**Hand-over after the customer visit: 3-inch FPV quadcopter**

The customer sells ready-built racing and freestyle craft from a catalogue to pilots, clubs and flying schools. He needs a small four-rotor craft flown by camera, with 3-inch propellers, that survives learners and can be mended in the field. He expects to sell 300 a year.

What he asks for:
- Full thrust of 2.7 N at each rotor.
- Take-off mass under 250 g, the legal class limit, with his pack: four cells, 14.8 V, 450 mAh, 55 g, about 60 x 28 x 17 mm. The pilot straps it on. The craft carries a male XT30 plug.
- With the propellers turning, an outline of at most 200 mm across and 175 mm long, to fit his cases and gates.
- A fall from half a metre onto one arm, which he rates as 100 N upward at the motor, must leave no bend. The pack must stay supported in a 100 g landing.
- A pilot must be able to change a broken arm with hand tools, without soldering or disturbing the electronics.
- Camera angle set by hand anywhere from level to 40 degrees up.
- Flying outdoors in dry weather, from -10 to 35 °C, off grass and grit. His bench must be able to take a rotor out for cleaning.
- The rotors stop on the pilot's command or when the radio link is lost.

Spares must interchange with the trade's usual patterns:
- motors on four M2 screws on a 9 mm circle
- propellers on a 1.5 mm shaft with two M2 screws 5 mm apart
- flight electronics on a 25.5 mm square of M2 screws

He has already chosen the video gear: a caseless unit 26 mm square with M2 holes on a 20 mm square, a camera 14 mm wide with an M2 thread in each side, and an antenna with a 3.4 mm stem.

The maker is a small precision machining and moulding shop that also builds circuit boards. It has no carbon-fibre laminate and does not wind coils.

# The design

**What the falls and the thrust ask for**

Three loads size the craft. Each rotor pulls 2.7 N. The pack presses on its seat with 0.055 kg x 9.81 x 100 = 54 N in a hard landing; I use 55 N. One arm takes 100 N at its tip. That last load is 37 times the thrust, so crashes size the frame.

**Four discs and a body between them**

The body stands between the propeller discs at blade height, so the rotors need more room sideways than lengthwise. I put them 105 mm apart across and 82 mm apart lengthwise. Front and rear discs clear each other by 82 - 76.2 = 5.8 mm, and the swept outline is 181 x 158 mm.

A square layout at 105 mm would be 181 mm long, over the limit. Shrunk to 98.8 mm it meets the length, but the blades then have no clearance to the nose standoffs.

**Arms that come out alone**

A one-piece frame has the fewest screws, but one bent arm then means moving all the electronics to a new plate. I use four identical arms, clamped between a 2 mm main plate above and a 1.5 mm clamp plate below. Each has two countersunk M2 screws into press nuts.

With carbon laminate ruled out, the choice is glass-epoxy or aluminium. Glass-epoxy has about a third of aluminium's stiffness and would need nearly 6 mm of thickness to match a 4 mm arm. I choose 7075-T6, milled from plate and anodised.

The arm is 8 mm wide. A pocket in its underside leaves a 0.8 mm skin and saves about 1.1 g. The worst pocketed section is 38 mm from the motor: 100 x 38 / 14.9 mm³ = 255 MPa, against a yield of about 500. The inner screw sees 4,560 x 12.5 / (12.5² + 5²) = 315 N, or 152 MPa in an M2 thread.

A moulded TPU guard round each tip is both foot and bumper. It holds the belly 2.5 mm off the floor.

**One stack, turned by 45 degrees**

The flight board is 34 mm square. Set square to the craft, its screws would pass through the arm roots. Turned by 45 degrees they stand 18 mm from the middle on the long and cross axes, between the arms. The board floats on silicone grommets to keep vibration from its gyro.

The video unit could lie behind the board, but that bay is only 19 mm long and the unit is 26 mm square. It goes on top, on a sintered PA12 carrier that takes its 20 mm pattern out to 25.5 mm. The video unit ends 19 mm above the main plate, and six 22 mm standoffs, turned from 6061, carry the top plate clear of it. Three of the stack screws stand 23 mm high; they end beside the top plate or in its window.

**The pack's seat**

The top plate is 1.5 mm 7075-T6. Between the middle and tail standoffs, 66 mm apart, 55 N gives 905 N mm. The windowed section is 16.9 mm wide there, so the stress is 905 / 6.34 mm³ = 143 MPa. A grooved EPDM pad, 2 mm thick, comes level with the screw heads and grips the pack.

**Rotors: torque, bearings and cleaning**

For 2.7 N a 76.2 mm disc needs at least 2.7 N x 15.5 m/s = 42 W. I reckon on 38,000 rpm and 8 A. At 4,600 rpm/V a motor gives 2.08 mN m per ampere, so that is 17 mN m and 66 W at the shaft. The motor is rated at 21 mN m and peaks at 31; each bridge on the board bears 20 A. The propeller sits straight on the bell, with no gearing.

The wound stator is bought, with bearings and magnets. The shop makes four pieces:
- **Base:** turned and milled 6061, holding two 2 x 5 x 2.5 mm bearings.
- **Bell:** turned and milled 6061, with windows for cooling air.
- **Flux ring:** turned free-cutting steel, pressed on the bell.
- **Shaft:** 420 stainless, turned, hardened and ground.

Thrust pulls the bell upward, so an E-clip under the lower bearing carries it. With the motor off its arm, removing the clip and shim frees the rotor for cleaning. A shim picked at assembly leaves 0.05 to 0.1 mm of end float.

The propellers are moulded in PA6, two of each hand. Their blades thin to 0.65 mm at the tip.

**Nose and tail**

The camera hangs between two 1.5 mm phenolic plates, milled, with tabs in slots in both frame plates. One M2 screw a side is both pivot and clamp, between turned washers. The case's rear corners swing on 8.6 mm and the pivot is 9 mm up, so the case clears the main plate at every angle. It tilts from -18 to 47.5 degrees, where the lens meets the nose tie.

A sintered PA12 holder springs onto the rear standoffs. It points the antenna back and up, clear of the pack.

**Current, leads and stopping**

Full thrust draws an estimated 24 A from the pack. The XT30 bears 15 A continuously and 30 A in bursts, so the firmware must read the shunts and limit the current, as the four motors can peak at 60 A; no such limit is in the model yet. Two sleeved 16 AWG leads run under the top plate to the board, and a 35 V capacitor hangs on the same rail. Three 26 AWG leads lie along each arm under one tie and are soldered into notches in the board's edge. The camera's cable has slack for the whole tilt; a tie at the nose holds the spare length. A disarm command or a lost link shuts all four bridges, and pulling the plug isolates the craft.

**Building and mending**

Press nuts, stack screws, arms and clamp plate go together first, then standoffs and tail holder. Motors are built aside, with each bell balanced, then screwed on from below. The flight board follows, and leads are soldered to it while it is open from above. The battery leads' braid is pushed back for the soldering, then drawn down to the board. Video unit, camera, top plate and pad close the craft; propellers go on last.

To change an arm, the pilot takes off the guard and motor, which stays on its leads, and cuts the tie. He removes that arm's two screws, loosens the other six and draws the arm out.

**Against the brief**

- **Thrust, 2.7 N a rotor:** to be tested. It asks 42 / 66 = 64% of the propeller, which is good for this size; the motor has torque in hand.
- **Under 250 g:** met. The budget is 128 g dry, and aluminium plates may bring it to about 145 g, so take-off is 183 to 200 g. To be confirmed by weighing.
- **Outline:** met, 181 x 158 mm against 200 x 175.
- **100 N on one arm:** to be tested. The arm holds by the sum above; pocket corners and the clamped root need drop tests, and the main plate's bending there must be calculated before release.
- **100 g landing:** to be tested. The top plate holds at 143 MPa, against a yield of about 500.
- **Arm change:** met, with hex keys, a cutter and a new tie.
- **Camera, 0 to 40 degrees:** met, with -18 to 47.5.
- **Standard patterns and chosen video gear:** met: 9 mm motor circle, 1.5 mm shaft with screws 5 mm apart, 25.5 and 20 mm squares, 14 mm camera, 3.4 mm stem.
- **-10 to 35 °C:** to be tested. Cold loosens the flux ring's 0.04 mm press fit by only 0.006 mm. At 35 °C the motors, bridges and video unit still need a heat sum.
- **Rotor out for cleaning:** met. The bearings have shields but no seals, so grit will make this a regular job.
- **Grass and grit:** to be tested, with blades 22 mm above the ground and open motors.
- **Stop on command or lost link:** to be tested with the firmware.
- **300 a year:** not shown. Machining hours, moulds and a source for the sintered pieces are yet to be planned.

There is no fuse, so a short ahead of the board is stopped only by pulling the plug, and the metal frame makes chafed leads matter more. That can end in a fire, so both battery leads wear a braided polyester sleeve all the way from the XT30, past the top plate's edge, to the board. Silicone leads are 3 mm thick and would come to 4 mm in the braid, which crowds the capacitor's leads. I take ETFE insulation, 2 mm across, so that with 0.5 mm of braid all round each lead is 3 mm. The braid stops rubbing; a crash that cuts right through it can still short the pack. That hazard stays open until a fuse close to the XT30 is sized and drawn.

Two weak spots remain to be settled. An arm with about 14 g at its tip and an estimated 62 N/mm rings near 335 Hz, which the rotors pass at about 20,000 rpm, above hover; balanced bells keep that small, and gyro logs must show it, or a thicker arm or a gyro filter has to follow. Each guard is held by a 0.4 mm rim under two screw heads, so a hard side blow may tear it off before the arm suffers; it needs washers under those heads, and room for them in the guard.

design.py (build123d, millimetres) builds the pieces and their assembly, and ends with product, the parts list, where each made piece names the folder of its shop programs. Its other words: bodies: what moves as one, the first standing still; joins: how the copies of a body hold; joints: a tree, each at 0 in the pose drawn; holds_by: the pair that keeps a setting, or hand, or load; flexible: thin and springy; stops: copies that meet at the end of a range; cables: drawn only; order: each copy with the way it comes from, and how far; show: about six seconds of the product at work; in_place: wound, tied or threaded where it sits; yearly: how many are made in a year; spec: the ratings, loads, sizes and flows of such a product; drives: what moves each axis; tools: tool points with their payload; balances: it walks, flies, swims or balances; tolerances: datums, sizes and fits that matter, by piece. Part 1 of 2:

FILE: design.py
"""3-inch freestyle FPV quadcopter. x forward, y to the left, z up, origin on the floor between the motors."""

from math import acos, atan2, cos, degrees, hypot, radians, sin, sqrt, tan

from build123d import *


# ---- Fasteners
M2, M2_PITCH, M2_CLEAR, M2_SINK = 2, 0.4, 2.2, 4.5
NUT_H, THIN_NUT_H = 1.6, 1.0
PRESS_NUT_SHANK, PRESS_NUT_GRIP, PRESS_NUT_FLANGE, PRESS_NUT_H = 3.2, 1.8, 4.4, 1

# ---- Frame
MOTOR_X, MOTOR_Y = 41, 52.5
ARM_L, ARM_ANGLE = hypot(MOTOR_X, MOTOR_Y), degrees(atan2(MOTOR_Y, MOTOR_X))
FOOT_H, ARM_T, MAIN_T, CLAMP_T, TOP_T, SIDE_T, PAD_T = 4, 4, 2, 1.5, 1.5, 1.5, 2
STANDOFF_D, STANDOFF_L, STANDOFF_THREAD, STANDOFF_DRILLED = 4, 22, 5.5, 7
ARM_TOP = FOOT_H + ARM_T
DECK = ARM_TOP + MAIN_T
ROOF = DECK + STANDOFF_L
ARM_W, ARM_ROOT_W, ARM_NECK_W, ARM_ROOT_GAP = 8, 11, 6.6, 0.05
ARM_SCREWS, ARM_ROOT_END = (8.5, 16), 4.5  # along the arm
SKIN, TIP_T, TIP_FROM = 0.8, 3, 58  # what the pockets in the undersides leave; the motor's pad and where it begins
MOTOR_PCD, CLIP_RELIEF = 9, 4.8  # 4 x M2 on 9, the mount of 14xx motors
NOSE_POST, MID_POST, TAIL_POST = (45.2, 9.5), (23.7, 9.2), (-42.2, 8.1)
SLOT_X, SLOT_L, SLOT_W, TAB_W = 37.2, 5.8, 1.7, 4.7
GROOVE_PITCH, GROOVE_W, GROOVE_DEEP = 1.4, 0.3, 0.3

# Outlines as (x, y, corner radius); the halves run from nose to tail on the left side.
ARM_TIP = [(-7, 3.3, 6), (-3.6, 6.8, 3), (3.4, 6.8, 3), (10.3, 2.6, 1.5)]
MAIN_HALF = [(48.5, 12.3, 3), (20, 12.7, 4), (13.5, 16.6, 3), (5.5, 16.6, 2), (0, 22.8, 3.2), (-5.5, 16.6, 2), (-13.5, 16.6, 3), (-19, 12.5, 4), (-46.5, 12.3, 3)]
ARM_POCKET = [(56.5, 2.1, 1.5), (44, 2.5, 10), (34, 1.8, 10), (27, 1.4, 1.3)]  # narrow where the arm is bent most
MAIN_WINDOWS = [[(42, 5, 2), (27, 5, 2)], [(14.6, 7.4, 1.3), (9, 3, 1.3)], [(-9, 3, 1.3), (-14.6, 7.4, 1.3)], [(-22, 5.5, 2), (-32.5, 5.5, 2)]]
MAIN_POCKETS = [[(47, 6.6, 1.3), (21.5, 6.6, 1.3)], [(-21.5, 9.6, 1.3), (-38.6, 9.6, 1.3), (-38.6, 5, 1.3), (-44.8, 5, 1.3)]]
MAIN_VENT = 8  # under the flight board
CLAMP_HALF = [(5.5, 0, 6), (14.9, 13.2, 3), (9.2, 17.6, 3), (0, 6.5, 5), (-9.2, 17.6, 3), (-14.9, 13.2, 3), (-5.5, 0, 6)]
TOP_HALF = [(37.8, 0, 5), (41, 5.3, 3), (48.4, 6.3, 3), (48.4, 12.7, 3), (37, 11.9, 30), (19, 12, 15), (10, 14.2, 10), (0, 12.9, 20), (-6, 13.9, 15),
            (-13.5, 16.4, 6), (-22.5, 11.2, 8), (-45.6, 11.2, 2.2), (-45.6, 5.2, 3), (-40, 0, 2.5)]
NOSE_WINDOW = [(33.2, 2.4, 1.5), (29.8, 5.5, 1), (21.4, 0, 1.5)]
PAD_HALF = [(21, 0, 2), (14.3, 13, 3), (9, 13.9, 10), (0, 12.7, 20), (-6, 13.6, 15), (-13.8, 15.9, 4), (-20.6, 11.2, 2), (-20.6, 7.4, 1.5), (-24.4, 7.4, 1.5),
            (-26.4, 10.5, 1.5), (-37.4, 10.5, 2), (-41.6, 4.8, 3), (-38.8, 0, 3)]
KITE_WINDOW = [(-13.5, 0, 0.8), (-18.3, 3.4, 2), (-28, 1, 0.8)]
SIDE_WINDOWS = [[(3.4, 2.9, 0.6), (16.6, 2.9, 0.6), (12.5, 8.1, 0.6)],
                [(4.6, 8.3, 0.6), (-4, 8.2, 8), (-12, 10.2, 2), (-17.4, 7.2, 1), (-10.5, 3.1, 3), (-1.8, 3.1, 2)],
                [(-26, 6.2, 0.6), (-37.2, 6.2, 0.6), (-38, 4.6, 0.8), (-33, 2, 2.5), (-26.8, 4.6, 0.8)]]

# ---- Motor, 1404 4600 rpm/V; heights from the arm's top
MOTOR_H = 14
BASE_D, BASE_H, BASE_LOBE_W, BASE_CORNER_R = 14.4, 3, 4.2, 2.6
TUBE_D, TUBE_TOP, SEAT_D, SHOULDER_BORE = 6.2, 10.6, 6.9, 4.2
BEARING_BORE, BEARING_D, BEARING_W, BEARING_LOW = 2, 5, 2.5, 0.2  # MR52ZZ; the clip lies below the base, so it slides on from the side
BEARING_SEAT, BALL_CIRCLE, BALL_D = BEARING_D - 0.01, 3.5, 0.9
SHIM_D, SHIM_T, CLIP_GROOVE, CLIP_T, CLIP_GROOVE_W = 3, 0.3, 1.5, 0.4, 0.5  # DIN 6799
STATOR_D, STATOR_H, STATOR_Z, TEETH, TOOTH_W, COIL_END = 14, 4, 5.1, 9, 1.3, 1.1
POLES, AIR_GAP, MAGNET_H, MAGNET_W = 12, 0.25, 4.6, 3.2
COMB_H, COMB_GAP = 1, MAGNET_W + 0.05  # teeth under the bell's spigot space the magnets
RING_D, RING_BORE, RING_LOW, RING_TOP = 19.2, 17.6, 3.8, 11.4
SPIGOT_D, SPIGOT_BORE, SPIGOT_LOW = RING_BORE + 0.04, 16, 9.4  # pressed into the ring, which it centres
COLLAR_D, COLLAR_T, BELL_LEAD_IN = 2.8, 0.6, 0.2  # the bell is pressed down to the shaft's collar, which bears on the upper inner ring
BELL_UNDER, BOSS_D, SPOKES, SPOKE_TURN = TUBE_TOP + COLLAR_T, 9.2, 5, 18
BELL_CROWN = [(BOSS_D / 2, MOTOR_H), (BOSS_D / 2, 13.1), (8.6, 12.6), (RING_D / 2, 11.9)]
FORK_WINDOW = [(5.7, 0, 0.55), (7.85, 2.3, 0.55)]
GAP_WINDOW = [(4.7, 1.8, 0.55), (6.3, 2.4, 0.55), (7.75, 1.9, 0.55)]
FORK_NOTCH = [(8.5, 2, 0.55), (11.5, 3.6, 0.55)]
GAP_NOTCH = [(6.8, 2, 0.55), (11.5, 1.8, 0.55)]
SHAFT_LOW, SHAFT_RUN_D, SHAFT_PRESS_D, PILOT_D, PILOT_H = -1.4, BEARING_BORE - 0.01, 2.02, 1.5, 4
SHAFT_STEP, SHAFT_LEAD_IN = MOTOR_H - 0.1, (0.1, 0.3)  # end of the press seat; its taper, across and along
LEAD_D, LEAD_PITCH, LEAD_Z, LEAD_START, SLEEVE_END = 1.3, 1.4, 1.1, 8, 15.5
LEAD_OVER = 21.7  # along the arm, where the leads clear the main plate's edge

# ---- Propeller, 3 x 1.6 inch, three blades
PROP_D, BLADES, HUB_D, HUB_H, PROP_SCREW_PITCH, PROP_HOLE = 76.2, 3, 9.8, 5.5, 5, M2_CLEAR
PILOT_HOLE = PILOT_D  # a push fit, which centres the propeller
HUB_DRAFT, HUB_EDGE_R, ROOT_R = 1.5, 0.3, 0.8  # the draft runs both ways from half the hub's height
HUB_POCKET_Y, HUB_POCKET_D, HUB_POCKET_H = 2.85, 2.2, 4.3  # cored from below
TRAILING_T, CAMBER = 0.4, 0.04  # the thinnest trailing edge that the mould fills
# radius, leading edge y and z, trailing edge y and z, thickness
BLADE = [(3.2, 2.3, 3.9, -2.6, 1.3, 1.9), (6, 2.9, 4.2, -3.1, 1.0, 1.55), (9, 3.5, 4.6, -3.9, 0.7, 1.25), (12.5, 4.1, 4.8, -4.7, 0.8, 1.05), (18.5, 4.3, 4.6, -4.6, 1.6, 0.85),
         (26, 3.9, 4.2, -3.5, 2.4, 0.75), (33, 2.9, 3.9, -2.4, 2.9, 0.7), (38.2, 2, 3.7, -1.8, 3.1, 0.65)]
# name: side along x and y, angle of the first blade, +1 if it turns anticlockwise seen from above
ROTORS = {"rear right": (-1, -1, -22, 1), "front right": (1, -1, 105, -1), "front left": (1, 1, 157, 1), "rear left": (-1, 1, 150, -1)}

# ---- Stack: flight board and video unit, both turned 45 degrees
STACK_TURN, STACK_SQUARE, VIDEO_SQUARE = 45, 25.5, 20
BOARD_W, BOARD_T, BOARD_HOLE, BOARD_CORNER = 34, 1.6, 3, 21
GROMMET_D, GROMMET_H, GROMMET_UNDER = 4.5, 6.6, 2.7
SPACER_D, SPACER_H = 3, 2
GROMMET_Z = DECK + NUT_H
BOARD_Z = GROMMET_Z + GROMMET_UNDER
SPACER_Z = GROMMET_Z + GROMMET_H + THIN_NUT_H
CARRIER_Z = SPACER_Z + SPACER_H
CARRIER_T, CARRIER_WINDOW, LUG_D, LUG_H = 1.2, 16.6, 4.4, 4.6
VIDEO_W, VIDEO_CORNER, VIDEO_T, VIDEO_GAP = 26, 15.6, 0.8, 1.8
VIDEO_Z = CARRIER_Z + CARRIER_T
# Wire pads in the board's own axes: +x is its front left edge, +y its rear left edge.
EDGE, PAD_OUT, PHASE_ALONG = BOARD_W / 2, 15.4, (9.8, 7.2, 4.6)  # the motor leads are laid from outside into plated notches in the edge
PHASE_PADS = {"front left": [(EDGE, a) for a in PHASE_ALONG], "rear left": [(a, EDGE) for a in PHASE_ALONG],
              "rear right": [(-EDGE, -a) for a in PHASE_ALONG], "front right": [(-a, -EDGE) for a in PHASE_ALONG]}
PLUS_PAD, MINUS_PAD = (-14.5, 7.8), (-7.8, 14.5)
BATTERY_HOLE, PHASE_HOLE = 2.8, 1.4
BATTERY_WIRE_D, BRAID_T = 2, 0.5  # ETFE-insulated 16 AWG, and the braided sleeve that keeps it from chafing
BATTERY_LEAD_D = BATTERY_WIRE_D + 2 * BRAID_T  # over the braid, which runs from the plug to the board
BEAD_D, BEAD_H, BEAD_IN = 2, 1.1, 0.6  # the solder on each motor pad
RECEIVER_PADS = [(-3.6 + 1.6 * k, PAD_OUT) for k in range(4)]
CAPACITOR_PADS = [(-6.3, 10.7), (-8.8, 10.7)]  # plus and minus
SBUS_PAD, VIDEO_SOCKET_X = (-PAD_OUT, 2.4), 4.6
VIDEO_MOUTH, VIDEO_PLUG_L = (VIDEO_SOCKET_X, -16.3, BOARD_Z + BOARD_T + 1.46), 2
USB_Y = -2.9  # a plug 10.6 wide passes the middle standoff

# ---- Camera, 14 wide, on two M2 pivots
CAMERA_X, CAMERA_Z, CAMERA_TILT = 36, 19, 22
TILT_FLOWN, TILT_RANGE = (0, 40), (-18, 47.5)  # the lens meets the main plate below and the nose tie above
CAMERA_W, CAMERA_BACK, CAMERA_FRONT, LENS_D, LENS_FRONT = 14, -5, 2.5, 11.4, 10.5
CAMERA_WASHER_D, CAMERA_WASHER_T = 6.5, 1.3
SIDE_Y = CAMERA_W / 2 + CAMERA_WASHER_T
SIDE_FROM, SIDE_TO = 26, 42.9

# ---- Tail
ANTENNA_FOOT, ANTENNA_RISE = (-47.5, 0, 18.3), 42
COAX_D, STEM_D, STEM_L, CAP_D, CAP_L = 1.8, 3.4, 8.4, 17.6, 18.2
SLEEVE_D, SLEEVE_H, SLEEVE_BORE, SLEEVE_SLIT = 6.8, 10, STANDOFF_D - 0.06, 1  # slit, so that it springs onto its standoff by hand
STEM_BORE, STEM_LEAD_IN = STEM_D - 0.3, 0.5  # squeezes the stem's rubber sleeve, and passes the U.FL plug
WHIP_TUBE_END, WHIP_TUBE_D, WHIP_TUBE_BORE, WHIP_TUBE_L, WHIP_SPLAY = (-53, 10.5, 21.5), 6, 3, 10, 20
PLUG_BASE, PLUG_WAY, PLUG_ACROSS = (-49.6, 3.1, 35.3), (-0.54, 0.22, 0.81), (-0.42, 0.77, -0.49)
PLUG_W, PLUG_T, PLUG_L, PLUG_PINS, PLUG_CUP, PLUG_WAIST = 10.2, 5.2, 12, 5, 2.5, 2.2  # XT30 male
CUP_D, SHRINK_D, SHRINK_L = 2.6, 3.6, 6.5
CAPACITOR_X, CAPACITOR_D, CAPACITOR_L = -35.8, 8, 11.5
RECEIVER_X, RECEIVER, TAPE_T = -26.2, (11, 18, 2.6), 0.5
TIE_W, TIE_T, TIE_TAIL, TIE_PITCH = 2.2, 0.8, 3.8, 0.8
TIES = {"rear right": (40, -1), "front right": (27, -1), "front left": (27, -1), "rear left": (33, -1)}  # place along the arm, side of the head
AERIAL, AERIAL_Y = (3.2, 3.2, 6), -6  # ceramic tower on the receiver, at the open side of the rear bay
NOSE_TIE_X, NOSE_TIE_Y, NOSE_TIE_TURN, CAMERA_LEAD_D = 36.5, 0.7, 25, 1.3

UP = (Align.CENTER, Align.CENTER, Align.MIN)
DOWN = (Align.CENTER, Align.CENTER, Align.MAX)


# ---- Sketch helpers
def whole(half):
    """A half outline and its mirror image about the x axis."""
    return half + [(x, -y, r) for x, y, r in reversed(half) if y]


def other_side(corners):
    return [(x, -y, r) for x, y, r in reversed(corners)]


def profile(corners):
    """The face within straight lines whose corners (x, y, radius) are rounded."""
    edges, ends = [], []
    for before, (x, y, r), after in zip(corners[-1:] + corners[:-1], corners, corners[1:] + corners[:1]):
        corner = Vector(x, y)
        back, on = (Vector(*before[:2]) - corner).normalized(), (Vector(*after[:2]) - corner).normalized()
        half = acos(back.dot(on)) / 2
        ends.append((corner + back * r / tan(half), corner + on * r / tan(half)))
        if r:
            edges.append(Edge.make_three_point_arc(ends[-1][0], corner + (back + on).normalized() * (r / sin(half) - r), ends[-1][1]))
    edges += [Edge.make_line(a[1], b[0]) for a, b in zip(ends, ends[1:] + ends[:1])]
    face = Face(Wire(edges))
    return face if face.normal_at().Z > 0 else -face


def cut_square(width, reach):
    """A board whose corners are cut off `reach` from its middle."""
    cut = reach * sqrt(2) - width / 2
    return profile(whole([(width / 2, cut, 1.5), (cut, width / 2, 1.5), (-cut, width / 2, 1.5), (-width / 2, cut, 1.5)]))


def turned(points):
    """The half section (radius, z) of a round piece, ready to revolve about z."""
    return Face(Wire.make_polygon([(r, 0, z) for r, z in points]))


def polar(radius, angle):
    return radius * cos(radians(angle)), radius * sin(radians(angle))


def square(side):
    return [(sx * side / 2, sy * side / 2) for sx, sy in ((1, 1), (-1, 1), (-1, -1), (1, -1))]


POSTS = [(x, side * y) for x, y in (NOSE_POST, MID_POST, TAIL_POST) for side in (-1, 1)]
ARM_HOLES = [(sx * x, sy * y) for sx, sy, *_ in ROTORS.values() for x, y in (polar(r, ARM_ANGLE) for r in ARM_SCREWS)]
STACK_HOLES = [polar(STACK_SQUARE / sqrt(2), a) for a in (0, 90, 180, 270)]
MOTOR_HOLES = [polar(MOTOR_PCD / 2, a) for a in (45, 135, 225, 315)]
PROP_HOLES = [(side * PROP_SCREW_PITCH / 2, 0) for side in (1, -1)]
SLOTS = [(SLOT_X, side * (SIDE_Y + SIDE_T / 2)) for side in (-1, 1)]
ROOF_WINDOWS = [whole(KITE_WINDOW), *SIDE_WINDOWS, *map(other_side, SIDE_WINDOWS)]


# ---- Frame plates
def make_arm():
    """The roots of a front and a rear arm bear on each other."""
    tip = [(ARM_L + x, y, r) for x, y, r in ARM_TIP]
    side = [(13, ARM_ROOT_W / 2, 10), (23, ARM_W / 2, 20), (43, ARM_W / 2, 30), (54, ARM_NECK_W / 2, 20), *tip]
    abeam = radians(90 - ARM_ANGLE)
    gap = ARM_ROOT_GAP / cos(abeam)
    root = [(ARM_ROOT_END, ARM_ROOT_END * tan(abeam) - gap, 0.5), ((ARM_ROOT_W / 2 + gap) / tan(abeam), ARM_ROOT_W / 2, 0.5)]
    with BuildPart() as arm:
        with BuildSketch():
            add(profile(whole(root + side)))
            with Locations(*[(x, 0) for x in ARM_SCREWS], *[(ARM_L + x, y) for x, y in MOTOR_HOLES]):
                Circle(M2_CLEAR / 2, mode=Mode.SUBTRACT)
            with Locations((ARM_L, 0)):
                Circle(CLIP_RELIEF / 2, mode=Mode.SUBTRACT)
        extrude(amount=ARM_T)
        for face, depth in arm_pockets():
            extrude(face, amount=depth, mode=Mode.SUBTRACT)
    return arm.part


def arm_pockets():
    """Outline and depth of each cut in the underside."""
    return [(profile(whole(ARM_POCKET)), ARM_T - SKIN), (profile(whole([(ARM_L + 11, 7.5, 2.5), (TIP_FROM, 7.5, 2.5)])), ARM_T - TIP_T)]


def main_pockets():
    return [(profile(whole(half)), MAIN_T - SKIN) for half in MAIN_POCKETS]


def make_main_plate():
    with BuildPart() as plate:
        with BuildSketch():
            add(profile(whole(MAIN_HALF)))
            add([profile(whole(w)) for w in MAIN_WINDOWS], mode=Mode.SUBTRACT)
            Circle(MAIN_VENT / 2, mode=Mode.SUBTRACT)
            with Locations(*POSTS, *STACK_HOLES):
                Circle(M2_CLEAR / 2, mode=Mode.SUBTRACT)
            with Locations(*ARM_HOLES):
                Circle(PRESS_NUT_SHANK / 2, mode=Mode.SUBTRACT)
            with Locations(*SLOTS):
                SlotOverall(SLOT_L, SLOT_W, mode=Mode.SUBTRACT)
        extrude(amount=MAIN_T)
        for face, depth in main_pockets():
            extrude(face, amount=depth, mode=Mode.SUBTRACT)
    return plate.part


def make_clamp_plate():
    """Its screws are sunk flush, so that the craft lands on its feet."""
    with BuildPart() as plate:
        extrude(profile(whole(CLAMP_HALF)), amount=CLAMP_T)
        with Locations(*ARM_HOLES), Locations(Rot(180, 0, 0)):
            CounterSinkHole(M2_CLEAR / 2, M2_SINK / 2, counter_sink_angle=90)
    return plate.part


def make_top_plate():
    with BuildPart() as plate:
        with BuildSketch():
            add(profile(whole(TOP_HALF)))
            add([profile(w) for w in (whole(NOSE_WINDOW), *ROOF_WINDOWS)], mode=Mode.SUBTRACT)
            with Locations(*POSTS):
                Circle(M2_CLEAR / 2, mode=Mode.SUBTRACT)
            with Locations(*SLOTS):
                SlotOverall(SLOT_L, SLOT_W, mode=Mode.SUBTRACT)
        extrude(amount=TOP_T)
    return plate.part


def make_camera_plate():
    """Lies flat: x as in the craft, y up from the middle of its height. Each tab has a cutter relief on both sides."""
    shoulder, tab, relief = STANDOFF_L / 2, STANDOFF_L / 2 + TOP_T - 0.1, 1.2
    front, back = SLOT_X + TAB_W / 2, SLOT_X - TAB_W / 2
    half = [(SIDE_TO, shoulder, 0.6), (front + relief, shoulder, 0.2), (front + relief, shoulder - 0.9, 0.55), (front, shoulder - 0.9, 0.55), (front, tab, 0.4),
            (back, tab, 0.4), (back, shoulder - 0.9, 0.55), (back - relief, shoulder - 0.9, 0.55), (back - relief, shoulder, 0.2), (SIDE_FROM, shoulder, 0.6)]
    with BuildPart() as plate:
        with BuildSketch():
            add(profile(whole(half)))
            with Locations((CAMERA_X, CAMERA_Z - DECK - shoulder)):
                Circle(M2_CLEAR / 2, mode=Mode.SUBTRACT)
        extrude(amount=SIDE_T)
    return plate.part


def pad_face():
    with BuildSketch() as pad:
        add(profile(whole(PAD_HALF)))
        add([profile(w) for w in ROOF_WINDOWS], mode=Mode.SUBTRACT)
    return pad.face()


def pad_grooves():
    """Centre lines of the crossed grip grooves, each as its two ends."""
    step, reach = GROOVE_PITCH * sqrt(2), 18
    return [((k * step - way * reach, -reach), (k * step + way * reach, reach)) for way in (1, -1) for k in range(-27, 15)]


def make_battery_pad():
    with BuildPart() as pad:
        extrude(pad_face(), amount=PAD_T)
        grooves = [Plane(((Vector(a) + Vector(b)) / 2) + (0, 0, PAD_T), x_dir=Vector(b) - Vector(a)) * Face.make_rect((Vector(b) - Vector(a)).length, GROOVE_W) for a, b in pad_grooves()]
        for one_way in (grooves[:len(grooves) // 2], grooves[len(grooves) // 2:]):
            extrude(one_way, amount=-GROOVE_DEEP, mode=Mode.SUBTRACT)
    return pad.part


def make_standoff():
    with BuildPart() as standoff:
        Cylinder(STANDOFF_D / 2, STANDOFF_L, align=UP)
        chamfer(standoff.edges().filter_by(GeomType.CIRCLE), 0.3)
        core = (M2 - M2_PITCH) / 2
        hole = [(0, 0), (M2 / 2, 0), (M2 / 2, STANDOFF_THREAD), (core, STANDOFF_THREAD), (core, STANDOFF_DRILLED), (0, STANDOFF_DRILLED + core / tan(radians(59)))]
        revolve(turned(hole), mode=Mode.SUBTRACT)
        revolve(turned([(r, STANDOFF_L - z) for r, z in hole]), mode=Mode.SUBTRACT)
    return standoff.part


def make_camera_washer():
    with BuildPart() as washer:
        Cylinder(CAMERA_WASHER_D / 2, CAMERA_WASHER_T, align=UP)
        chamfer(washer.edges().sort_by(Axis.Z)[-1], 0.4)
        Hole(M2_CLEAR / 2)
    return washer.part


GUARD_HALF, GUARD_LIP = [(12.1, 3.5, 2.5), (4, 8.5, 4), (-3.6, 8.5, 3), (-7, 4.5, 2)], 0.6
GUARD_HOLLOW = [(10.4, 2.6, 1), (3.6, 6.8, 2.5), (-2.8, 6.8, 1.5), (-5.4, 4, 1)]  # the foot is a skirt round the screws' heads
GUARD_CHAMFER, GUARD_DRAFT, HEAD_ROOM = 0.6, 1, 4.2
GUARD_FLOOR, GUARD_WEB = ARM_TOP - TIP_T, 1
GUARD_SEAT = GUARD_FLOOR - GUARD_WEB
# Four like screws: two bear on the arm itself, two on steel sleeves in the guard's web, which their heads hold. None comes nearer than 0.7 to the winding
SOLID_HOLES, GUARD_HOLES = MOTOR_HOLES[::2], MOTOR_HOLES[1::2]


def make_arm_guard():
    """Foot and bumper round the arm's tip; origin on the floor under the motor's axis."""
    with BuildPart() as guard:
        waist = Pos(0, 0, GUARD_CHAMFER) * profile(whole(GUARD_HALF))
        extrude(waist, amount=ARM_TOP + GUARD_LIP - GUARD_CHAMFER, taper=GUARD_DRAFT)
        fillet(guard.faces().sort_by(Axis.Z)[-1].edges(), 0.4)
        extrude(-waist, amount=GUARD_CHAMFER, taper=45)
        for z, play in ((GUARD_FLOOR, 0.2), (ARM_TOP + GUARD_LIP, 0.3)):
            with BuildSketch(Plane.XY.offset(z)):
                add(profile(whole(ARM_TIP[::-1])))
                offset(amount=play)
        loft(mode=Mode.SUBTRACT)
        with BuildSketch(Plane.XZ):
            Polygon((-12, GUARD_FLOOR), (-2, GUARD_FLOOR), (-1.5, ARM_TOP + 1), (-12, ARM_TOP + 1), align=None)
        extrude(amount=10, both=True, mode=Mode.SUBTRACT)
        extrude(profile(whole(GUARD_HOLLOW)), amount=GUARD_SEAT, taper=GUARD_DRAFT, mode=Mode.SUBTRACT)
        for holes, d in ((GUARD_HOLES, SPACER_D), (SOLID_HOLES, HEAD_ROOM)):
            with Locations(*holes):
                Cylinder(d / 2, GUARD_FLOOR, align=UP, mode=Mode.SUBTRACT)
    return guard.part


# ---- Printed pieces
ANTENNA_WAY = Vector(-cos(radians(ANTENNA_RISE)), 0, sin(radians(ANTENNA_RISE)))
ANTENNA = Plane(ANTENNA_FOOT, x_dir=(0, 1, 0), z_dir=ANTENNA_WAY)


def make_tail_holder():
    """Two sleeves on the rear standoffs, a socket for the video antenna and two tubes for whip aerials; in the craft's own axes."""
    x, y = TAIL_POST
    tubes = [Plane((WHIP_TUBE_END[0], side * WHIP_TUBE_END[1], WHIP_TUBE_END[2]), z_dir=ANTENNA_WAY.rotate(Axis.Z, -side * WHIP_SPLAY)) for side in (1, -1)]
    with BuildPart() as holder:
        with Locations((x, y, DECK), (x, -y, DECK)):
            Cylinder(SLEEVE_D / 2, SLEEVE_H, align=UP)
        with BuildSketch(Plane.XZ):
            add(profile([(x - 1.6, DECK, 0), (x - 1.6, DECK + 4.5, 0.5), (x - 7.5, DECK + 9, 0.5), (x - 9.5, DECK + 6, 1), (x - 4.3, DECK, 0)]))
        extrude(amount=y - 0.5, both=True)
        with Locations(ANTENNA):
            Cone(4.2, 3.2, STEM_L, align=UP)
        with Locations(*tubes):
            Cylinder(WHIP_TUBE_D / 2, WHIP_TUBE_L, align=DOWN)
            Cylinder(WHIP_TUBE_BORE / 2, WHIP_TUBE_L - 3, align=DOWN, mode=Mode.SUBTRACT)
        with Locations(ANTENNA):
            Cylinder(STEM_BORE / 2, 2 * STEM_L + 1, mode=Mode.SUBTRACT)
        with Locations(ANTENNA.offset(STEM_L)):
            Cone(STEM_BORE / 2 - 0.1, STEM_BORE / 2 + STEM_LEAD_IN, STEM_LEAD_IN + 0.1, align=DOWN, mode=Mode.SUBTRACT)
        with Locations((x, y, DECK), (x, -y, DECK)):
            Cylinder(SLEEVE_BORE / 2, SLEEVE_H, align=UP, mode=Mode.SUBTRACT)
            Cone(SLEEVE_BORE / 2 + 0.4, SLEEVE_BORE / 2 - 0.1, 0.5, align=UP, mode=Mode.SUBTRACT)
            Box(SLEEVE_D, SLEEVE_SLIT, SLEEVE_H, align=(Align.MIN, Align.CENTER, Align.MIN), mode=Mode.SUBTRACT)
    return holder.part


def make_video_carrier():
    """Takes the video unit's 20 square to the stack's 25.5 square."""
    with BuildPart() as carrier:
        with BuildSketch():
            RectangleRounded(VIDEO_W + 0.6, VIDEO_W + 0.6, 1)
            RectangleRounded(CARRIER_WINDOW, CARRIER_WINDOW, 2, mode=Mode.SUBTRACT)
        extrude(amount=CARRIER_T)
        with Locations(*square(STACK_SQUARE)):
            Cylinder(LUG_D / 2, LUG_H, align=UP)
        with Locations(*square(STACK_SQUARE), *square(VIDEO_SQUARE)):
            Cylinder(1.15, LUG_H, align=UP, mode=Mode.SUBTRACT)
    return carrier.part


# ---- Motor
def base_cross():
    """Four lobes on the diagonals; the leads leave between two of them."""
    root, far = BASE_LOBE_W / sqrt(2), BASE_D / 2 + 1.5
    quarter = [(root, 0, BASE_CORNER_R), ((far + BASE_LOBE_W / 2) / sqrt(2), (far - BASE_LOBE_W / 2) / sqrt(2), 0.5), ((far - BASE_LOBE_W / 2) / sqrt(2), (far + BASE_LOBE_W / 2) / sqrt(2), 0.5)]
    return profile([(*polar(hypot(x, y), degrees(atan2(y, x)) + turn), r) for turn in (0, 90, 180, 270) for x, y, r in quarter])


def make_motor_base():
    seat, shoulder, lead_in = BEARING_SEAT / 2, SHOULDER_BORE / 2, 0.15
    with BuildPart() as base:
        revolve(turned([(seat + lead_in, 0), (BASE_D / 2, 0), (BASE_D / 2, BASE_H), (SEAT_D / 2, BASE_H), (SEAT_D / 2, STATOR_Z), (TUBE_D / 2, STATOR_Z),
                        (TUBE_D / 2, TUBE_TOP - lead_in), (TUBE_D / 2 - lead_in, TUBE_TOP), (seat + lead_in, TUBE_TOP), (seat, TUBE_TOP - lead_in), (seat, TUBE_TOP - BEARING_W),
                        (shoulder, TUBE_TOP - BEARING_W), (shoulder, BEARING_LOW + BEARING_W), (seat, BEARING_LOW + BEARING_W), (seat, lead_in)]))
        extrude(base_cross(), amount=TUBE_TOP, mode=Mode.INTERSECT)
        with Locations(*MOTOR_HOLES):
            Cylinder(M2 / 2, BASE_H, align=UP, mode=Mode.SUBTRACT)
    return base.part


def bell_cuts(fork, gap):
    """One shape in each forked spoke, and one between each two spokes."""
    return [profile(whole(half)).rotate(Axis.Z, SPOKE_TURN + (k + shift) * 360 / SPOKES) for half, shift in ((fork, 0), (gap, 0.5)) for k in range(SPOKES)]


def make_bell_top():
    bore, low = BEARING_BORE / 2, SPIGOT_LOW - COMB_H
    with BuildPart() as bell:
        revolve(turned([(bore, MOTOR_H), *BELL_CROWN, (RING_D / 2, RING_TOP), (SPIGOT_D / 2, RING_TOP), (SPIGOT_D / 2, low + BELL_LEAD_IN), (SPIGOT_D / 2 - BELL_LEAD_IN, low),
                        (SPIGOT_BORE / 2, low), (SPIGOT_BORE / 2, BELL_UNDER), (bore + BELL_LEAD_IN, BELL_UNDER), (bore, BELL_UNDER + BELL_LEAD_IN)]))
        with Locations((0, 0, low)), PolarLocations(SPIGOT_BORE / 2, POLES):
            Box(2, COMB_GAP, COMB_H, align=UP, mode=Mode.SUBTRACT)
        extrude([Pos(0, 0, BELL_UNDER) * f for f in bell_cuts(FORK_WINDOW, GAP_WINDOW)], amount=MOTOR_H, mode=Mode.SUBTRACT)
        extrude([Pos(0, 0, RING_TOP) * f for f in bell_cuts(FORK_NOTCH, GAP_NOTCH)], amount=MOTOR_H, mode=Mode.SUBTRACT)
        with Locations(*PROP_HOLES):
            Cylinder(M2 / 2, MOTOR_H, align=UP, mode=Mode.SUBTRACT)
    return bell.part


def make_flux_ring():
    with BuildPart() as ring:
        revolve(turned([(RING_BORE / 2, RING_LOW), (RING_D / 2 - 0.3, RING_LOW), (RING_D / 2, RING_LOW + 0.3), (RING_D / 2, RING_TOP), (RING_BORE / 2, RING_TOP)]))
    return ring.part


CLIP_Z = BEARING_LOW - SHIM_T - CLIP_T


def make_motor_shaft():
    run, press, pilot, groove, top = SHAFT_RUN_D / 2, SHAFT_PRESS_D / 2, PILOT_D / 2, CLIP_Z + CLIP_T, MOTOR_H + PILOT_H
    with BuildPart() as shaft:
        revolve(turned([(0, SHAFT_LOW), (run - 0.15, SHAFT_LOW), (run, SHAFT_LOW + 0.15), (run, groove - CLIP_GROOVE_W), (CLIP_GROOVE / 2, groove - CLIP_GROOVE_W), (CLIP_GROOVE / 2, groove),
                        (run, groove), (run, TUBE_TOP), (COLLAR_D / 2, TUBE_TOP), (COLLAR_D / 2, BELL_UNDER), (press, BELL_UNDER), (press, SHAFT_STEP - SHAFT_LEAD_IN[1]),
                        (press - SHAFT_LEAD_IN[0], SHAFT_STEP), (pilot, SHAFT_STEP), (pilot, top - 0.2), (pilot - 0.2, top), (0, top)]))
    return shaft.part


def make_stator_core():
    with BuildPart() as core:
        with BuildSketch(Plane.XY.offset(STATOR_Z)):
            Circle(STATOR_D / 2)
            Circle(STATOR_D / 2 - 0.45, mode=Mode.SUBTRACT)
            with PolarLocations(STATOR_D / 2, TEETH, 180 / TEETH):
                Rectangle(2, 1.1, mode=Mode.SUBTRACT)
            with PolarLocations(5, TEETH):
                Rectangle(3.4, TOOTH_W)
            Circle(3.85)
            Circle(TUBE_D / 2 + 0.02, mode=Mode.SUBTRACT)
        extrude(amount=STATOR_H)
    return core.part


def make_stator_winding():
    """Nine coils, the ring of their cross connections, and the three soldered ends."""
    low = STATOR_Z - COIL_END
    with BuildPart() as coil:
        with BuildSketch(Plane.YZ.offset(3.95)):
            RectangleRounded(2.7, STATOR_H + 2 * COIL_END - 0.6, 1.1)
        with BuildSketch(Plane.YZ.offset(6.15)):
            RectangleRounded(4, STATOR_H + 2 * COIL_END, 1.5)
        loft()
        Box(STATOR_D, TOOTH_W, STATOR_H, mode=Mode.SUBTRACT)
    with BuildPart() as winding:
        with Locations((0, 0, STATOR_Z + STATOR_H / 2)), PolarLocations(0, TEETH):
            add(coil.part)
        revolve(turned([(4.7, low - 0.3), (5.9, low - 0.3), (5.9, low + 0.5), (4.7, low + 0.5)]))
        with BuildSketch(Plane.YZ.offset(-LEAD_START)), Locations((0, LEAD_Z)):
            SlotOverall(3 * LEAD_PITCH, LEAD_PITCH)
        extrude(amount=2.7)
        with Locations((-5.7, 0, LEAD_Z)):
            Box(1, 2.6, low - LEAD_Z, align=UP)
    return winding.part


def make_lead_sleeve():
    with BuildPart() as sleeve:
        with BuildSketch(Plane.YZ.offset(-SLEEVE_END)), Locations((0, LEAD_Z)):
            SlotOverall(3 * LEAD_PITCH + 0.8, LEAD_PITCH + 0.8)
            SlotOverall(3 * LEAD_PITCH, LEAD_PITCH, mode=Mode.SUBTRACT)
        extrude(amount=SLEEVE_END - LEAD_START + 1.2)
    return sleeve.part


def make_magnet():
    inner, outer = STATOR_D / 2 + AIR_GAP, RING_BORE / 2 - 0.02
    with BuildPart() as magnet:
        with BuildSketch(Plane.XY.offset(SPIGOT_LOW)):
            Circle(outer)
            Circle(inner, mode=Mode.SUBTRACT)
            Rectangle(RING_D, MAGNET_W, align=(Align.MIN, Align.CENTER), mode=Mode.INTERSECT)
        extrude(amount=-MAGNET_H)
    return magnet.part


def make_balancing_putty():
    """A dab inside the ring's lower rim; the balancing machine gives its size and place"""
    with BuildPart() as dab:
        revolve(turned([(RING_BORE / 2, RING_LOW + 0.1), (RING_BORE / 2, RING_LOW + 0.9), (RING_BORE / 2 - 0.9, RING_LOW + 0.9), (RING_BORE / 2 - 0.6, RING_LOW + 0.3)]), revolution_arc=25)
    return dab.part


def make_bearing_outer():
    with BuildPart() as race:
        Cylinder(BEARING_D / 2, BEARING_W, align=UP)
        Hole(BALL_CIRCLE / 2 + 0.3)
        with Locations((0, 0, BEARING_W / 2)):
            Torus(BALL_CIRCLE / 2, BALL_D / 2 + 0.02, mode=Mode.SUBTRACT)
    return race.part


def make_bearing_inner():
    """The inner race, with the row of balls as one ring"""
    with BuildPart() as race:
        Cylinder(BALL_CIRCLE / 2 - 0.28, BEARING_W, align=UP)
        Hole(BEARING_BORE / 2)
        with Locations((0, 0, BEARING_W / 2)):
            Torus(BALL_CIRCLE / 2, BALL_D / 2)
    return race.part


def make_ring(bore, outside, height):
    """A plain bought ring: a shim, a spacer or a sleeve."""
    with BuildPart() as ring:
        Cylinder(outside / 2, height, align=UP)
        Hole(bore / 2)
    return ring.part


def make_e_clip():
    with BuildPart() as clip:
        with BuildSketch():
            Circle(2)
            Circle(CLIP_GROOVE / 2, mode=Mode.SUBTRACT)
            Rectangle(3, 1.25, align=(Align.MIN, Align.CENTER), mode=Mode.SUBTRACT)
        extrude(amount=CLIP_T)
    return clip.part


# ---- Propeller
def blade_line(row, hand, side, stations=(1, 0.75, 0.5, 0.25, 0)):
    """Points at these shares of the chord from the leading edge: on the blade's back (side 1), its camber line (0) or its face (-1). The thickness is that of the NACA four-digit aerofoils."""
    x, y1, z1, y0, z0, thick = row
    full = lambda u: 10 * (0.2969 * sqrt(u) - 0.126 * u - 0.3516 * u ** 2 + 0.2843 * u ** 3 - 0.1036 * u ** 4)
    half = lambda u: ((thick - 0.3 * TRAILING_T) * full(u) + TRAILING_T * u) / 2
    return [Vector(x, hand * (y1 + (y0 - y1) * u), z1 + (z0 - z1) * u + 4 * u * (1 - u) * (y1 - y0) * CAMBER + side * half(u)) for u in stations]


def blade_section(row, hand):
    """One curve from the trailing edge round the nose and back."""
    stations = [(k / 6) ** 2 for k in range(7)]
    points = blade_line(row, hand, 1, stations[::-1]) + blade_line(row, hand, -1, stations[1:])
    return Face(Wire([Edge.make_spline(points, parameters=list(range(len(points)))), Edge.make_line(points[-1], points[0])]))


def make_propeller(hand):
    """hand 1 lifts when it turns anticlockwise seen from above. The hub is the 1.5 shaft T-mount: two M2 screws 5 apart."""
    tip = PROP_D / 2
    with BuildPart() as blade:
        loft([blade_section(row, hand) for row in BLADE])
        extrude(profile([(x, hand * y, r) for x, y, r in ((0, -8, 0), (tip - 5, -8, 0), (tip, -1.6, 1), (tip - 0.2, 1.4, 2), (tip - 6, 8, 0), (0, 8, 0))]), amount=HUB_H, mode=Mode.INTERSECT)
    with BuildPart() as propeller:
        end = HUB_D / 2 - HUB_H / 2 * tan(radians(HUB_DRAFT))
        revolve(Plane.XZ.rotated((0, 0, 60)) * profile([(0, 0, 0), (end, 0, 0), (HUB_D / 2, HUB_H / 2, 0), (end, HUB_H, HUB_EDGE_R), (0, HUB_H, 0)]))
        with PolarLocations(0, BLADES):
            add(blade.part)
        fillet(propeller.edges().filter_by(GeomType.BSPLINE).filter_by(lambda e: all(hypot((e @ t).X, (e @ t).Y) < HUB_D / 2 + 0.1 for t in (0, 0.5, 1))), ROOT_R)
        Cylinder(PILOT_HOLE / 2, HUB_H, align=UP, mode=Mode.SUBTRACT)
        with Locations(*PROP_HOLES):
            Cylinder(PROP_HOLE / 2, HUB_H, align=UP, mode=Mode.SUBTRACT)
        with Locations((0, HUB_POCKET_Y), (0, -HUB_POCKET_Y)):
            Cone(HUB_POCKET_D / 2, HUB_POCKET_D / 2 - HUB_POCKET_H * tan(radians(HUB_DRAFT)), HUB_POCKET_H, align=UP, mode=Mode.SUBTRACT)
    return propeller.part


def make_propeller_ccw():
    return make_propeller(1)


def make_propeller_cw():
    return make_propeller(-1)


# ---- Electronics
def make_flight_board():
    with BuildPart() as board:
        with BuildSketch():
            add(cut_square(BOARD_W, BOARD_CORNER))
            with Locations(*square(STACK_SQUARE)):
                Circle(BOARD_HOLE / 2, mode=Mode.SUBTRACT)
            with Locations(PLUS_PAD, MINUS_PAD):
                Circle(BATTERY_HOLE / 2, mode=Mode.SUBTRACT)
            with Locations(*[pad for pads in PHASE_PADS.values() for pad in pads]):
                Circle(PHASE_HOLE / 2, mode=Mode.SUBTRACT)
        extrude(amount=BOARD_T)
    return board.part


def make_solder_bead():
    with BuildPart() as bead:
        with BuildSketch(Plane.XZ):
            Ellipse(BEAD_D / 2, BEAD_H)
            Rectangle(BEAD_D, BEAD_H, align=Align.MIN, mode=Mode.INTERSECT)
        revolve()
    return bead.part


def make_grommet():
    r, neck, bore, above = GROMMET_D / 2, BOARD_HOLE / 2, M2 / 2 + 0.03, GROMMET_UNDER + BOARD_T
    with BuildPart() as grommet:
        revolve(turned([(bore, 0), (r - 0.4, 0), (r, 0.5), (r, GROMMET_UNDER), (neck, GROMMET_UNDER), (neck, above), (r, above), (r, GROMMET_H - 0.6), (r - 0.4, GROMMET_H), (bore, GROMMET_H)]))
    return grommet.part


def make_video_main_board():
    """The lower board of the stripped video unit, with its processor, memory, the link to the upper board and four tapped posts"""
    with BuildPart() as board:
        extrude(cut_square(VIDEO_W, VIDEO_CORNER), amount=VIDEO_T)
        for x, y, w, l, h in ((-1.5, 0, 11, 13, 1.2), (6, 0, 2.6, 9, 0.9)):
            with Locations((x, y)):
                Box(w, l, h, align=DOWN)
        for x, y, w, l, h in ((0, 7, 11, 2.5, VIDEO_GAP), (0, -1.5, 10, 9, 1), (10.5, -1.5, 4.6, 9, VIDEO_GAP), (VIDEO_SOCKET_X - 1.5, -11.4, 6, 3, VIDEO_GAP), (-11.4, 0, 3, 3, VIDEO_GAP)):
            with Locations((x, y, VIDEO_T)):
                Box(w, l, h, align=UP)
        with Locations(*square(VIDEO_SQUARE)):
            Cylinder(1.4, VIDEO_T + VIDEO_GAP, align=UP)
            Cylinder(M2 / 2, VIDEO_T + VIDEO_GAP, align=UP, mode=Mode.SUBTRACT)
    return board.part


VIDEO_COAX = (-7.5, 3.5)


def make_video_radio_board():
    """The upper board, with transceiver, amplifiers, coils, USB-C socket and antenna socket."""
    with BuildPart() as board:
        extrude(cut_square(VIDEO_W, VIDEO_CORNER), amount=VIDEO_T)
        for x, y, w, l, h in ((1, -2, 8, 8, 1), (-7, -3.5, 3, 3, 0.9), (-2.5, -8.6, 4, 2.5, 1.6), (3.5, -8.6, 3, 2.5, 1.2), (8.3, -2.5, 3, 3, 1.8), (8.3, 2.5, 3, 4, 0.9), (-8, -0.2, 2, 1.2, 0.7)):
            with Locations((x, y, VIDEO_T)):
                Box(w, l, h, align=UP)
        with BuildSketch(Plane.XZ.offset(-4)), Locations((0, VIDEO_T + 1.55)):
            SlotOverall(8.9, 3.2)
        extrude(amount=-6.6)
        with BuildSketch(Plane.XZ.offset(-5)), Locations((0, VIDEO_T + 1.55)):
            SlotOverall(8.3, 2.6)
        extrude(amount=-6, mode=Mode.SUBTRACT)
        with Locations((*VIDEO_COAX, VIDEO_T)):
            Cylinder(1.2, 2.2, align=UP)
        with Locations(*square(VIDEO_SQUARE)):
            Cylinder(M2 / 2, VIDEO_T, align=UP, mode=Mode.SUBTRACT)
    return board.part


def make_video_shield_frame():
    """The gilt fence on which the unit's cover used to seat."""
    with BuildPart() as frame:
        with BuildSketch():
            add(cut_square(VIDEO_W, VIDEO_CORNER))
            RectangleRounded(VIDEO_W - 3.4, VIDEO_W - 3.4, 5, mode=Mode.SUBTRACT)
            with Locations(*square(VIDEO_SQUARE - 0.6)):
                Circle(2.3)
            add(cut_square(VIDEO_W, VIDEO_CORNER), mode=Mode.INTERSECT)
            with Locations(*square(VIDEO_SQUARE)):
                Circle(M2 / 2, mode=Mode.SUBTRACT)
        extrude(amount=0.3)
    return frame.part


def make_camera_case():
    """x along the lens, origin on the pivot."""
    with BuildPart() as case:
        with BuildSketch(Plane.YZ.offset(CAMERA_BACK)):
            RectangleRounded(CAMERA_W, CAMERA_W, 3.5)
        extrude(amount=CAMERA_FRONT - CAMERA_BACK)
        fillet(case.faces().sort_by(Axis.X)[-1].edges(), 0.8)
        with Locations(Plane.YZ.offset(CAMERA_FRONT)):
            Cone(5.6, 5, 2, align=UP)
            Cylinder(4, 6, mode=Mode.SUBTRACT)
        with Locations((CAMERA_BACK + 0.8, 0, 0)):
            Box(2.6, 11, 11, align=(Align.MIN, Align.CENTER, Align.CENTER), mode=Mode.SUBTRACT)
        with Locations(Plane.YZ):
            Cylinder(3.5, 4, mode=Mode.SUBTRACT)
        with Locations(Plane.XZ):
            Cylinder(M2 / 2, CAMERA_W, mode=Mode.SUBTRACT)
    return case.part


def make_camera_lens():
    r = LENS_D / 2
    with BuildPart() as lens:
        revolve(Plane.YZ * turned([(0, 1.5), (4, 1.5), (4, 5.2), (4.6, 5.2), (4.6, 7), (r, 7.5), (r, LENS_FRONT - 0.4), (r - 0.4, LENS_FRONT), (r - 1, LENS_FRONT), (2.9, LENS_FRONT - 0.8),
                                   (2.6, LENS_FRONT - 0.5), (1.5, LENS_FRONT - 0.2), (0, LENS_FRONT - 0.1)]), Axis.X)
    return lens.part


def make_camera_sensor():
    """Sensor board"""
    with BuildPart() as sensor:
        with Locations(Plane.YZ.offset(CAMERA_BACK + 1.8)):
            Box(11, 11, 0.8, align=UP)
            Box(5.5, 4.5, 1.4, align=UP)
            Box(7, 3, 0.9, align=DOWN)
    return sensor.part


def make_antenna_cap():
    r, top, band = CAP_D / 2, STEM_L + CAP_L, STEM_L + CAP_L - 11.5
    with BuildPart() as cap:
        revolve(Plane.XZ * profile([(STEM_D / 2, STEM_L, 0), (3.2, STEM_L, 0.5), (3.6, STEM_L + 3, 1.5), (r - 0.6, band - 1.8, 2), (r, band, 0), (r - 0.3, band, 0), (r - 0.3, band + 0.4, 0), (r, band + 0.4, 0),
                                    (r - 0.5, top, 2.2), (0, top, 0), (0, top - 0.8, 0), (r - 1.3, top - 0.8, 1.4), (r - 1, band - 0.8, 1), (STEM_D / 2, STEM_L + 3.2, 0)]))
    return cap.part


def make_antenna_element():
    """Stem and the four slanted loops of the circularly polarised element"""
    top = STEM_L + CAP_L - 3
    with BuildPart() as element:
        Cylinder(COAX_D / 2, top, align=UP)
        with Locations((0, 0, top - 3)), PolarLocations(3.6, 4), Locations(Rot(45, 0, 0)):
            Torus(3, 0.35)
    return element.part


def make_video_plug():
    """JST SH, four ways; y into the socket, origin in the middle of its mouth."""
    with BuildPart() as plug:
        Box(4.5, 1.1, 1.3, align=(Align.CENTER, Align.MIN, Align.CENTER))
        Box(5, VIDEO_PLUG_L, 2.7, align=(Align.CENTER, Align.MAX, Align.CENTER))
        with Locations((0, 0.4 - VIDEO_PLUG_L)):
            Box(7, 0.8, 2.7)
    return plug.part


def make_plug_housing():
    """z toward the mouth; the side with the chamfers, +x, is minus."""
    def outline(less):
        w, t = PLUG_W / 2 - less, PLUG_T / 2 - less
        return profile(whole([(w, t - 1.5, 0.3), (w - 1.5, t, 0.3), (-w, t, 0.3)]))
    with BuildPart() as housing:
        extrude(outline(0), amount=PLUG_L)
        extrude(Pos(0, 0, 4) * outline(0.55), amount=PLUG_L, mode=Mode.SUBTRACT)
        with BuildSketch(Plane.XY.offset(PLUG_WAIST)):
            add(outline(0))
            add(outline(0.25), mode=Mode.SUBTRACT)
        extrude(amount=0.5, mode=Mode.SUBTRACT)
        with Locations((-0.6, PLUG_T / 2, 1.6), (-0.6, -PLUG_T / 2, 1.6)):
            Box(7, 0.5, 2, mode=Mode.SUBTRACT)
        with Locations((-2.6, PLUG_T / 2, 7.5), (-2.6, -PLUG_T / 2, 7.5)):
            Box(0.8, 0.3, 9, mode=Mode.SUBTRACT)
        with Locations((PLUG_PINS / 2, 0), (-PLUG_PINS / 2, 0)):
            Cylinder(CUP_D / 2, 4, align=UP, mode=Mode.SUBTRACT)
    return housing.part


def make_plug_pin():
    with BuildPart() as pin:
        revolve(turned([(0, -PLUG_CUP), (CUP_D / 2, -PLUG_CUP), (CUP_D / 2, 4), (1, 4), (1, 9.4), (0.6, 10), (0, 10)]))
        with Locations((0, 0, 5.5)):
            Box(3, 0.25, 5, align=UP, mode=Mode.SUBTRACT)
    return pin.part


def make_capacitor():
    r = CAPACITOR_D / 2
    with BuildPart() as capacitor:
        revolve(Plane.XZ * profile([(0, 0, 0), (r, 0, 0.5), (r, CAPACITOR_L - 2.4, 0), (r - 0.4, CAPACITOR_L - 1.9, 0), (r, CAPACITOR_L - 1.4, 0), (r, CAPACITOR_L, 0.5), (0, CAPACITOR_L, 0)]))
    return capacitor.part


def make_receiver():
    with BuildPart() as receiver:
        Box(*RECEIVER, align=UP)
        fillet(receiver.edges().filter_by(Axis.Y), 0.9)
    return receiver.part

def make_receiver_tape():
    with BuildPart() as tape:
        Box(RECEIVER[0] - 2, RECEIVER[1] - 2, TAPE_T, align=UP)
    return tape.part


def make_receiver_aerial():
    with BuildPart() as aerial:
        Box(*AERIAL, align=UP)
    return aerial.part


def make_tie(bundle, head):
    """A cable tie drawn tight round the outline `bundle` in the y-z plane; its lock, with the ribbed stub of the tail, stands on the plane `head`."""
    with BuildPart() as tie:
        with BuildSketch(Plane.YZ):
            Polygon(*bundle, align=None)
            offset(amount=TIE_T)
            Polygon(*bundle, align=None, mode=Mode.SUBTRACT)
        extrude(amount=TIE_W / 2, both=True)
        with BuildSketch(head):
            RectangleRounded(4, 3.8, 0.6)
        extrude(amount=3.2)
        with Locations(head.offset(2.2)):
            Box(2.8, 2.4, 1, align=UP, mode=Mode.SUBTRACT)
            Box(TIE_W, TIE_T, TIE_TAIL, align=UP)
        with Locations(*[head * Pos(0, TIE_T / 2, z) for z in (3.7 + k * TIE_PITCH for k in range(3))]):
            Box(TIE_W - 0.8, 0.4, TIE_PITCH / 2, mode=Mode.SUBTRACT)
    return tie.part


def make_arm_tie():
    w, crown = ARM_W / 2, 1.5 * LEAD_PITCH
    return make_tie([(-w, -ARM_T), (w, -ARM_T), (w, 0), (crown, LEAD_D + 0.3), (-crown, LEAD_D + 0.3), (-w, 0)], Plane((0, w + 1.3, -0.9), x_dir=(1, 0, 0), z_dir=(0, 1, 0.7)))


def make_nose_tie():
    w = 4.3
    return make_tie([(-w, 0), (-0.6, -CAMERA_LEAD_D), (0.6, -CAMERA_LEAD_D), (w, 0), (w, TOP_T), (-w, TOP_T)], Plane((0, w - 0.4, TOP_T + 0.5), x_dir=(1, 0, 0), z_dir=(0, 0.2, 1)))


# ---- Screws and nuts
def make_screw(length, head_d=3.8, head_h=2, key=1.5):
    """ISO 4762 M2, or a wafer-head screw with the head's sizes given."""
    with BuildPart() as screw:
        revolve(turned([(0, -length), (0.75, -length), (M2 / 2, 0.25 - length), (M2 / 2, 0), (head_d / 2, 0), (head_d / 2, head_h - 0.15), (head_d / 2 - 0.15, head_h), (0, head_h)]))
        with BuildSketch(Plane.XY.offset(head_h)):
            RegularPolygon(key / 2, 6, major_radius=False)
        extrude(amount=-min(1.1, head_h - 0.1), mode=Mode.SUBTRACT)
    return screw.part


def make_countersunk_screw(length, key=1.3):
    """ISO 10642 M2; origin in the middle of the head's top."""
    with BuildPart() as screw:
        revolve(turned([(0, -length), (0.75, -length), (M2 / 2, 0.25 - length), (M2 / 2, (M2 - M2_SINK) / 2), (M2_SINK / 2, 0), (0, 0)]))
        with BuildSketch():
            RegularPolygon(key / 2, 6, major_radius=False)
        extrude(amount=-0.8, mode=Mode.SUBTRACT)
    return screw.part


def make_nut(height):
    with BuildPart() as nut:
        with BuildSketch():
            RegularPolygon(2, 6, major_radius=False, rotation=30)
        extrude(amount=height)
        revolve(turned([(M2 / 2, 0), (2, 0), (2.4, 0.25), (2.4, height - 0.25), (2, height), (M2 / 2, height)]), mode=Mode.INTERSECT)
    return nut.part


def make_press_nut():
    """The knurled shank bites into the plate."""
    shank = PRESS_NUT_SHANK / 2 + 0.02
    with BuildPart() as nut:
        revolve(turned([(M2 / 2, -PRESS_NUT_GRIP), (shank - 0.2, -PRESS_NUT_GRIP), (shank, 0.3 - PRESS_NUT_GRIP), (shank, 0), (PRESS_NUT_FLANGE / 2, 0), (PRESS_NUT_FLANGE / 2, PRESS_NUT_H), (M2 / 2, PRESS_NUT_H)]))
    return nut.part


# ---- Places
OVER = Rot(180, 0, 0)
ARMS = {name: Rot(0, 0, degrees(atan2(sy * MOTOR_Y, sx * MOTOR_X))) for name, (sx, sy, *_) in ROTORS.items()}
MOTORS = [arm * Pos(ARM_L, 0, ARM_TOP) for arm in ARMS.values()]
BELLS = [Pos(sx * MOTOR_X, sy * MOTOR_Y, ARM_TOP) * Rot(0, 0, angle) for sx, sy, angle, _ in ROTORS.values()]
HANDS = [hand for *_, hand in ROTORS.values()]
BEARING_Z = (BEARING_LOW, TUBE_TOP - BEARING_W)
STACK = Rot(0, 0, STACK_TURN)
CAMERA = Pos(CAMERA_X, 0, CAMERA_Z) * Rot(0, -CAMERA_TILT, 0)
SIDES = [Pos(CAMERA_X, 0, CAMERA_Z) * Rot(turn, 0, 0) for turn in (90, -90)]
PLUG = Plane(PLUG_BASE, x_dir=Vector(PLUG_WAY).cross(Vector(PLUG_ACROSS)).cross(Vector(PLUG_WAY)), z_dir=PLUG_WAY).location
NOSE_TIE = Pos(NOSE_TIE_X, NOSE_TIE_Y, ROOF) * Rot(0, 0, NOSE_TIE_TURN)
BEADS = [tuple(v - BEAD_IN * v / EDGE if abs(v) == EDGE else v for v in pad) for pads in PHASE_PADS.values() for pad in pads]
WAFER = dict(head_d=4, head_h=1, key=1.3)

if __name__ == "__main__":
    arm, guard, standoff, camera_plate, camera_washer = make_arm(), make_arm_guard(), make_standoff(), make_camera_plate(), make_camera_washer()
    base, bell, ring, shaft, magnet = make_motor_base(), make_bell_top(), make_flux_ring(), make_motor_shaft(), make_magnet()
    core, winding, sleeve, clip = make_stator_core(), make_stator_winding(), make_lead_sleeve(), make_e_clip()
    inner_race, outer_race = make_bearing_inner(), make_bearing_outer()
    shim, spacer, shrink = make_ring(BEARING_BORE + 0.05, SHIM_D, SHIM_T), make_ring(M2 + 0.1, SPACER_D, SPACER_H), make_ring(BATTERY_LEAD_D, SHRINK_D, SHRINK_L)
    stem_sleeve, guard_sleeve, putty, bead = make_ring(COAX_D, STEM_D, STEM_L + 3), make_ring(M2 + 0.1, SPACER_D, GUARD_WEB), make_balancing_putty(), make_solder_bead()
    ccw, cw, grommet, pin, arm_tie = make_propeller_ccw(), make_propeller_cw(), make_grommet(), make_plug_pin(), make_arm_tie()
    screw_6, screw_20, screw_25, sunk_8 = make_screw(6), make_screw(20), make_screw(25), make_countersunk_screw(8)
    wafer_4, wafer_7, wafer_8 = (make_screw(length, **WAFER) for length in (4, 7, 8))
    nut, thin_nut, press_nut = make_nut(NUT_H), make_nut(THIN_NUT_H), make_press_nut()
    stack = [Rot(0, 0, 90 * k) * Pos(*STACK_HOLES[0], 0) for k in range(4)]
    assembly = Compound(children=[
        Pos(0, 0, ARM_TOP) * make_main_plate(),  # Main plate-1
        *[place * Pos(0, 0, FOOT_H) * arm for place in ARMS.values()],  # Arm
        Pos(0, 0, FOOT_H - CLAMP_T) * make_clamp_plate(),  # Clamp plate-1
        *[Pos(x, y, DECK) * press_nut for x, y in ARM_HOLES],  # Press nut
        *[Pos(x, y, FOOT_H - CLAMP_T) * OVER * sunk_8 for x, y in ARM_HOLES],  # Arm screw
        *[Pos(x, y, DECK) * standoff for x, y in POSTS],  # Standoff
        *[Pos(x, y, ARM_TOP) * OVER * screw_6 for x, y in POSTS],  # Standoff screw
        *[Pos(x, y, ROOF + TOP_T) * screw_6 for x, y in POSTS],  # Standoff screw
        Pos(0, 0, ROOF) * make_top_plate(),  # Top plate-1
        Pos(0, 0, ROOF + TOP_T) * make_battery_pad(),  # Battery pad-1
        *[motor * Pos(0, 0, -ARM_TOP) * guard for motor in MOTORS],  # Arm guard
        *[motor * Pos(x, y, -TIP_T) * OVER * screw_6 for motor in MOTORS for x, y in SOLID_HOLES],  # Motor screw
        *[motor * Pos(x, y, GUARD_SEAT - ARM_TOP) * guard_sleeve for motor in MOTORS for x, y in GUARD_HOLES],  # Guard sleeve
        *[motor * Pos(x, y, GUARD_SEAT - ARM_TOP) * OVER * screw_6 for motor in MOTORS for x, y in GUARD_HOLES],  # Guard screw
        *[motor * base for motor in MOTORS],  # Motor base
        *[motor * core for motor in MOTORS],  # Stator core
        *[motor * winding for motor in MOTORS],  # Stator winding
        *[motor * sleeve for motor in MOTORS],  # Lead sleeve
        *[motor * Pos(0, 0, z) * outer_race for motor in MOTORS for z in BEARING_Z],  # Bearing outer ring
        *[rotor * Pos(0, 0, z) * inner_race for rotor in BELLS for z in BEARING_Z],  # Bearing inner ring
        *[rotor * bell for rotor in BELLS],  # Bell top
        *[rotor * ring for rotor in BELLS],  # Flux ring
        *[rotor * Rot(0, 0, k * 360 / POLES) * magnet for rotor in BELLS for k in range(POLES)],  # Magnet
        *[rotor * putty for rotor in BELLS],  # Balancing putty
        *[rotor * shaft for rotor in BELLS],  # Motor shaft
        *[rotor * Pos(0, 0, BEARING_LOW - SHIM_T) * shim for rotor in BELLS],  # Shim
        *[rotor * Pos(0, 0, CLIP_Z) * clip for rotor in BELLS],  # E-clip
        *[rotor * Pos(0, 0, MOTOR_H) * ccw for rotor, hand in zip(BELLS, HANDS) if hand > 0],  # Propeller CCW
        *[rotor * Pos(0, 0, MOTOR_H) * cw for rotor, hand in zip(BELLS, HANDS) if hand < 0],  # Propeller CW
        *[rotor * Pos(x, y, MOTOR_H + HUB_H) * wafer_8 for rotor in BELLS for x, y in PROP_HOLES],  # Propeller screw
        *[ARMS[name] * Pos(along, 0, ARM_TOP) * Rot(0, 0, 90 - 90 * side) * arm_tie for name, (along, side) in TIES.items()],  # Arm tie
        stack[0] * Pos(0, 0, ARM_TOP) * OVER * screw_20,  # Short stack screw-1
        *[post * Pos(0, 0, ARM_TOP) * OVER * screw_25 for post in stack[1:]],  # Stack screw
        *[post * Pos(0, 0, z) * nut for z in (DECK, CARRIER_Z + LUG_H) for post in stack],  # Stack nut
        *[post * Pos(0, 0, GROMMET_Z) * grommet for post in stack],  # Grommet
        STACK * Pos(0, 0, BOARD_Z) * make_flight_board(),  # Flight board-1
        *[STACK * Pos(x, y, BOARD_Z + BOARD_T) * bead for x, y in BEADS],  # Solder bead
        STACK * Pos(VIDEO_MOUTH) * make_video_plug(),  # Video plug-1
        *[post * Pos(0, 0, GROMMET_Z + GROMMET_H) * thin_nut for post in stack],  # Thin nut
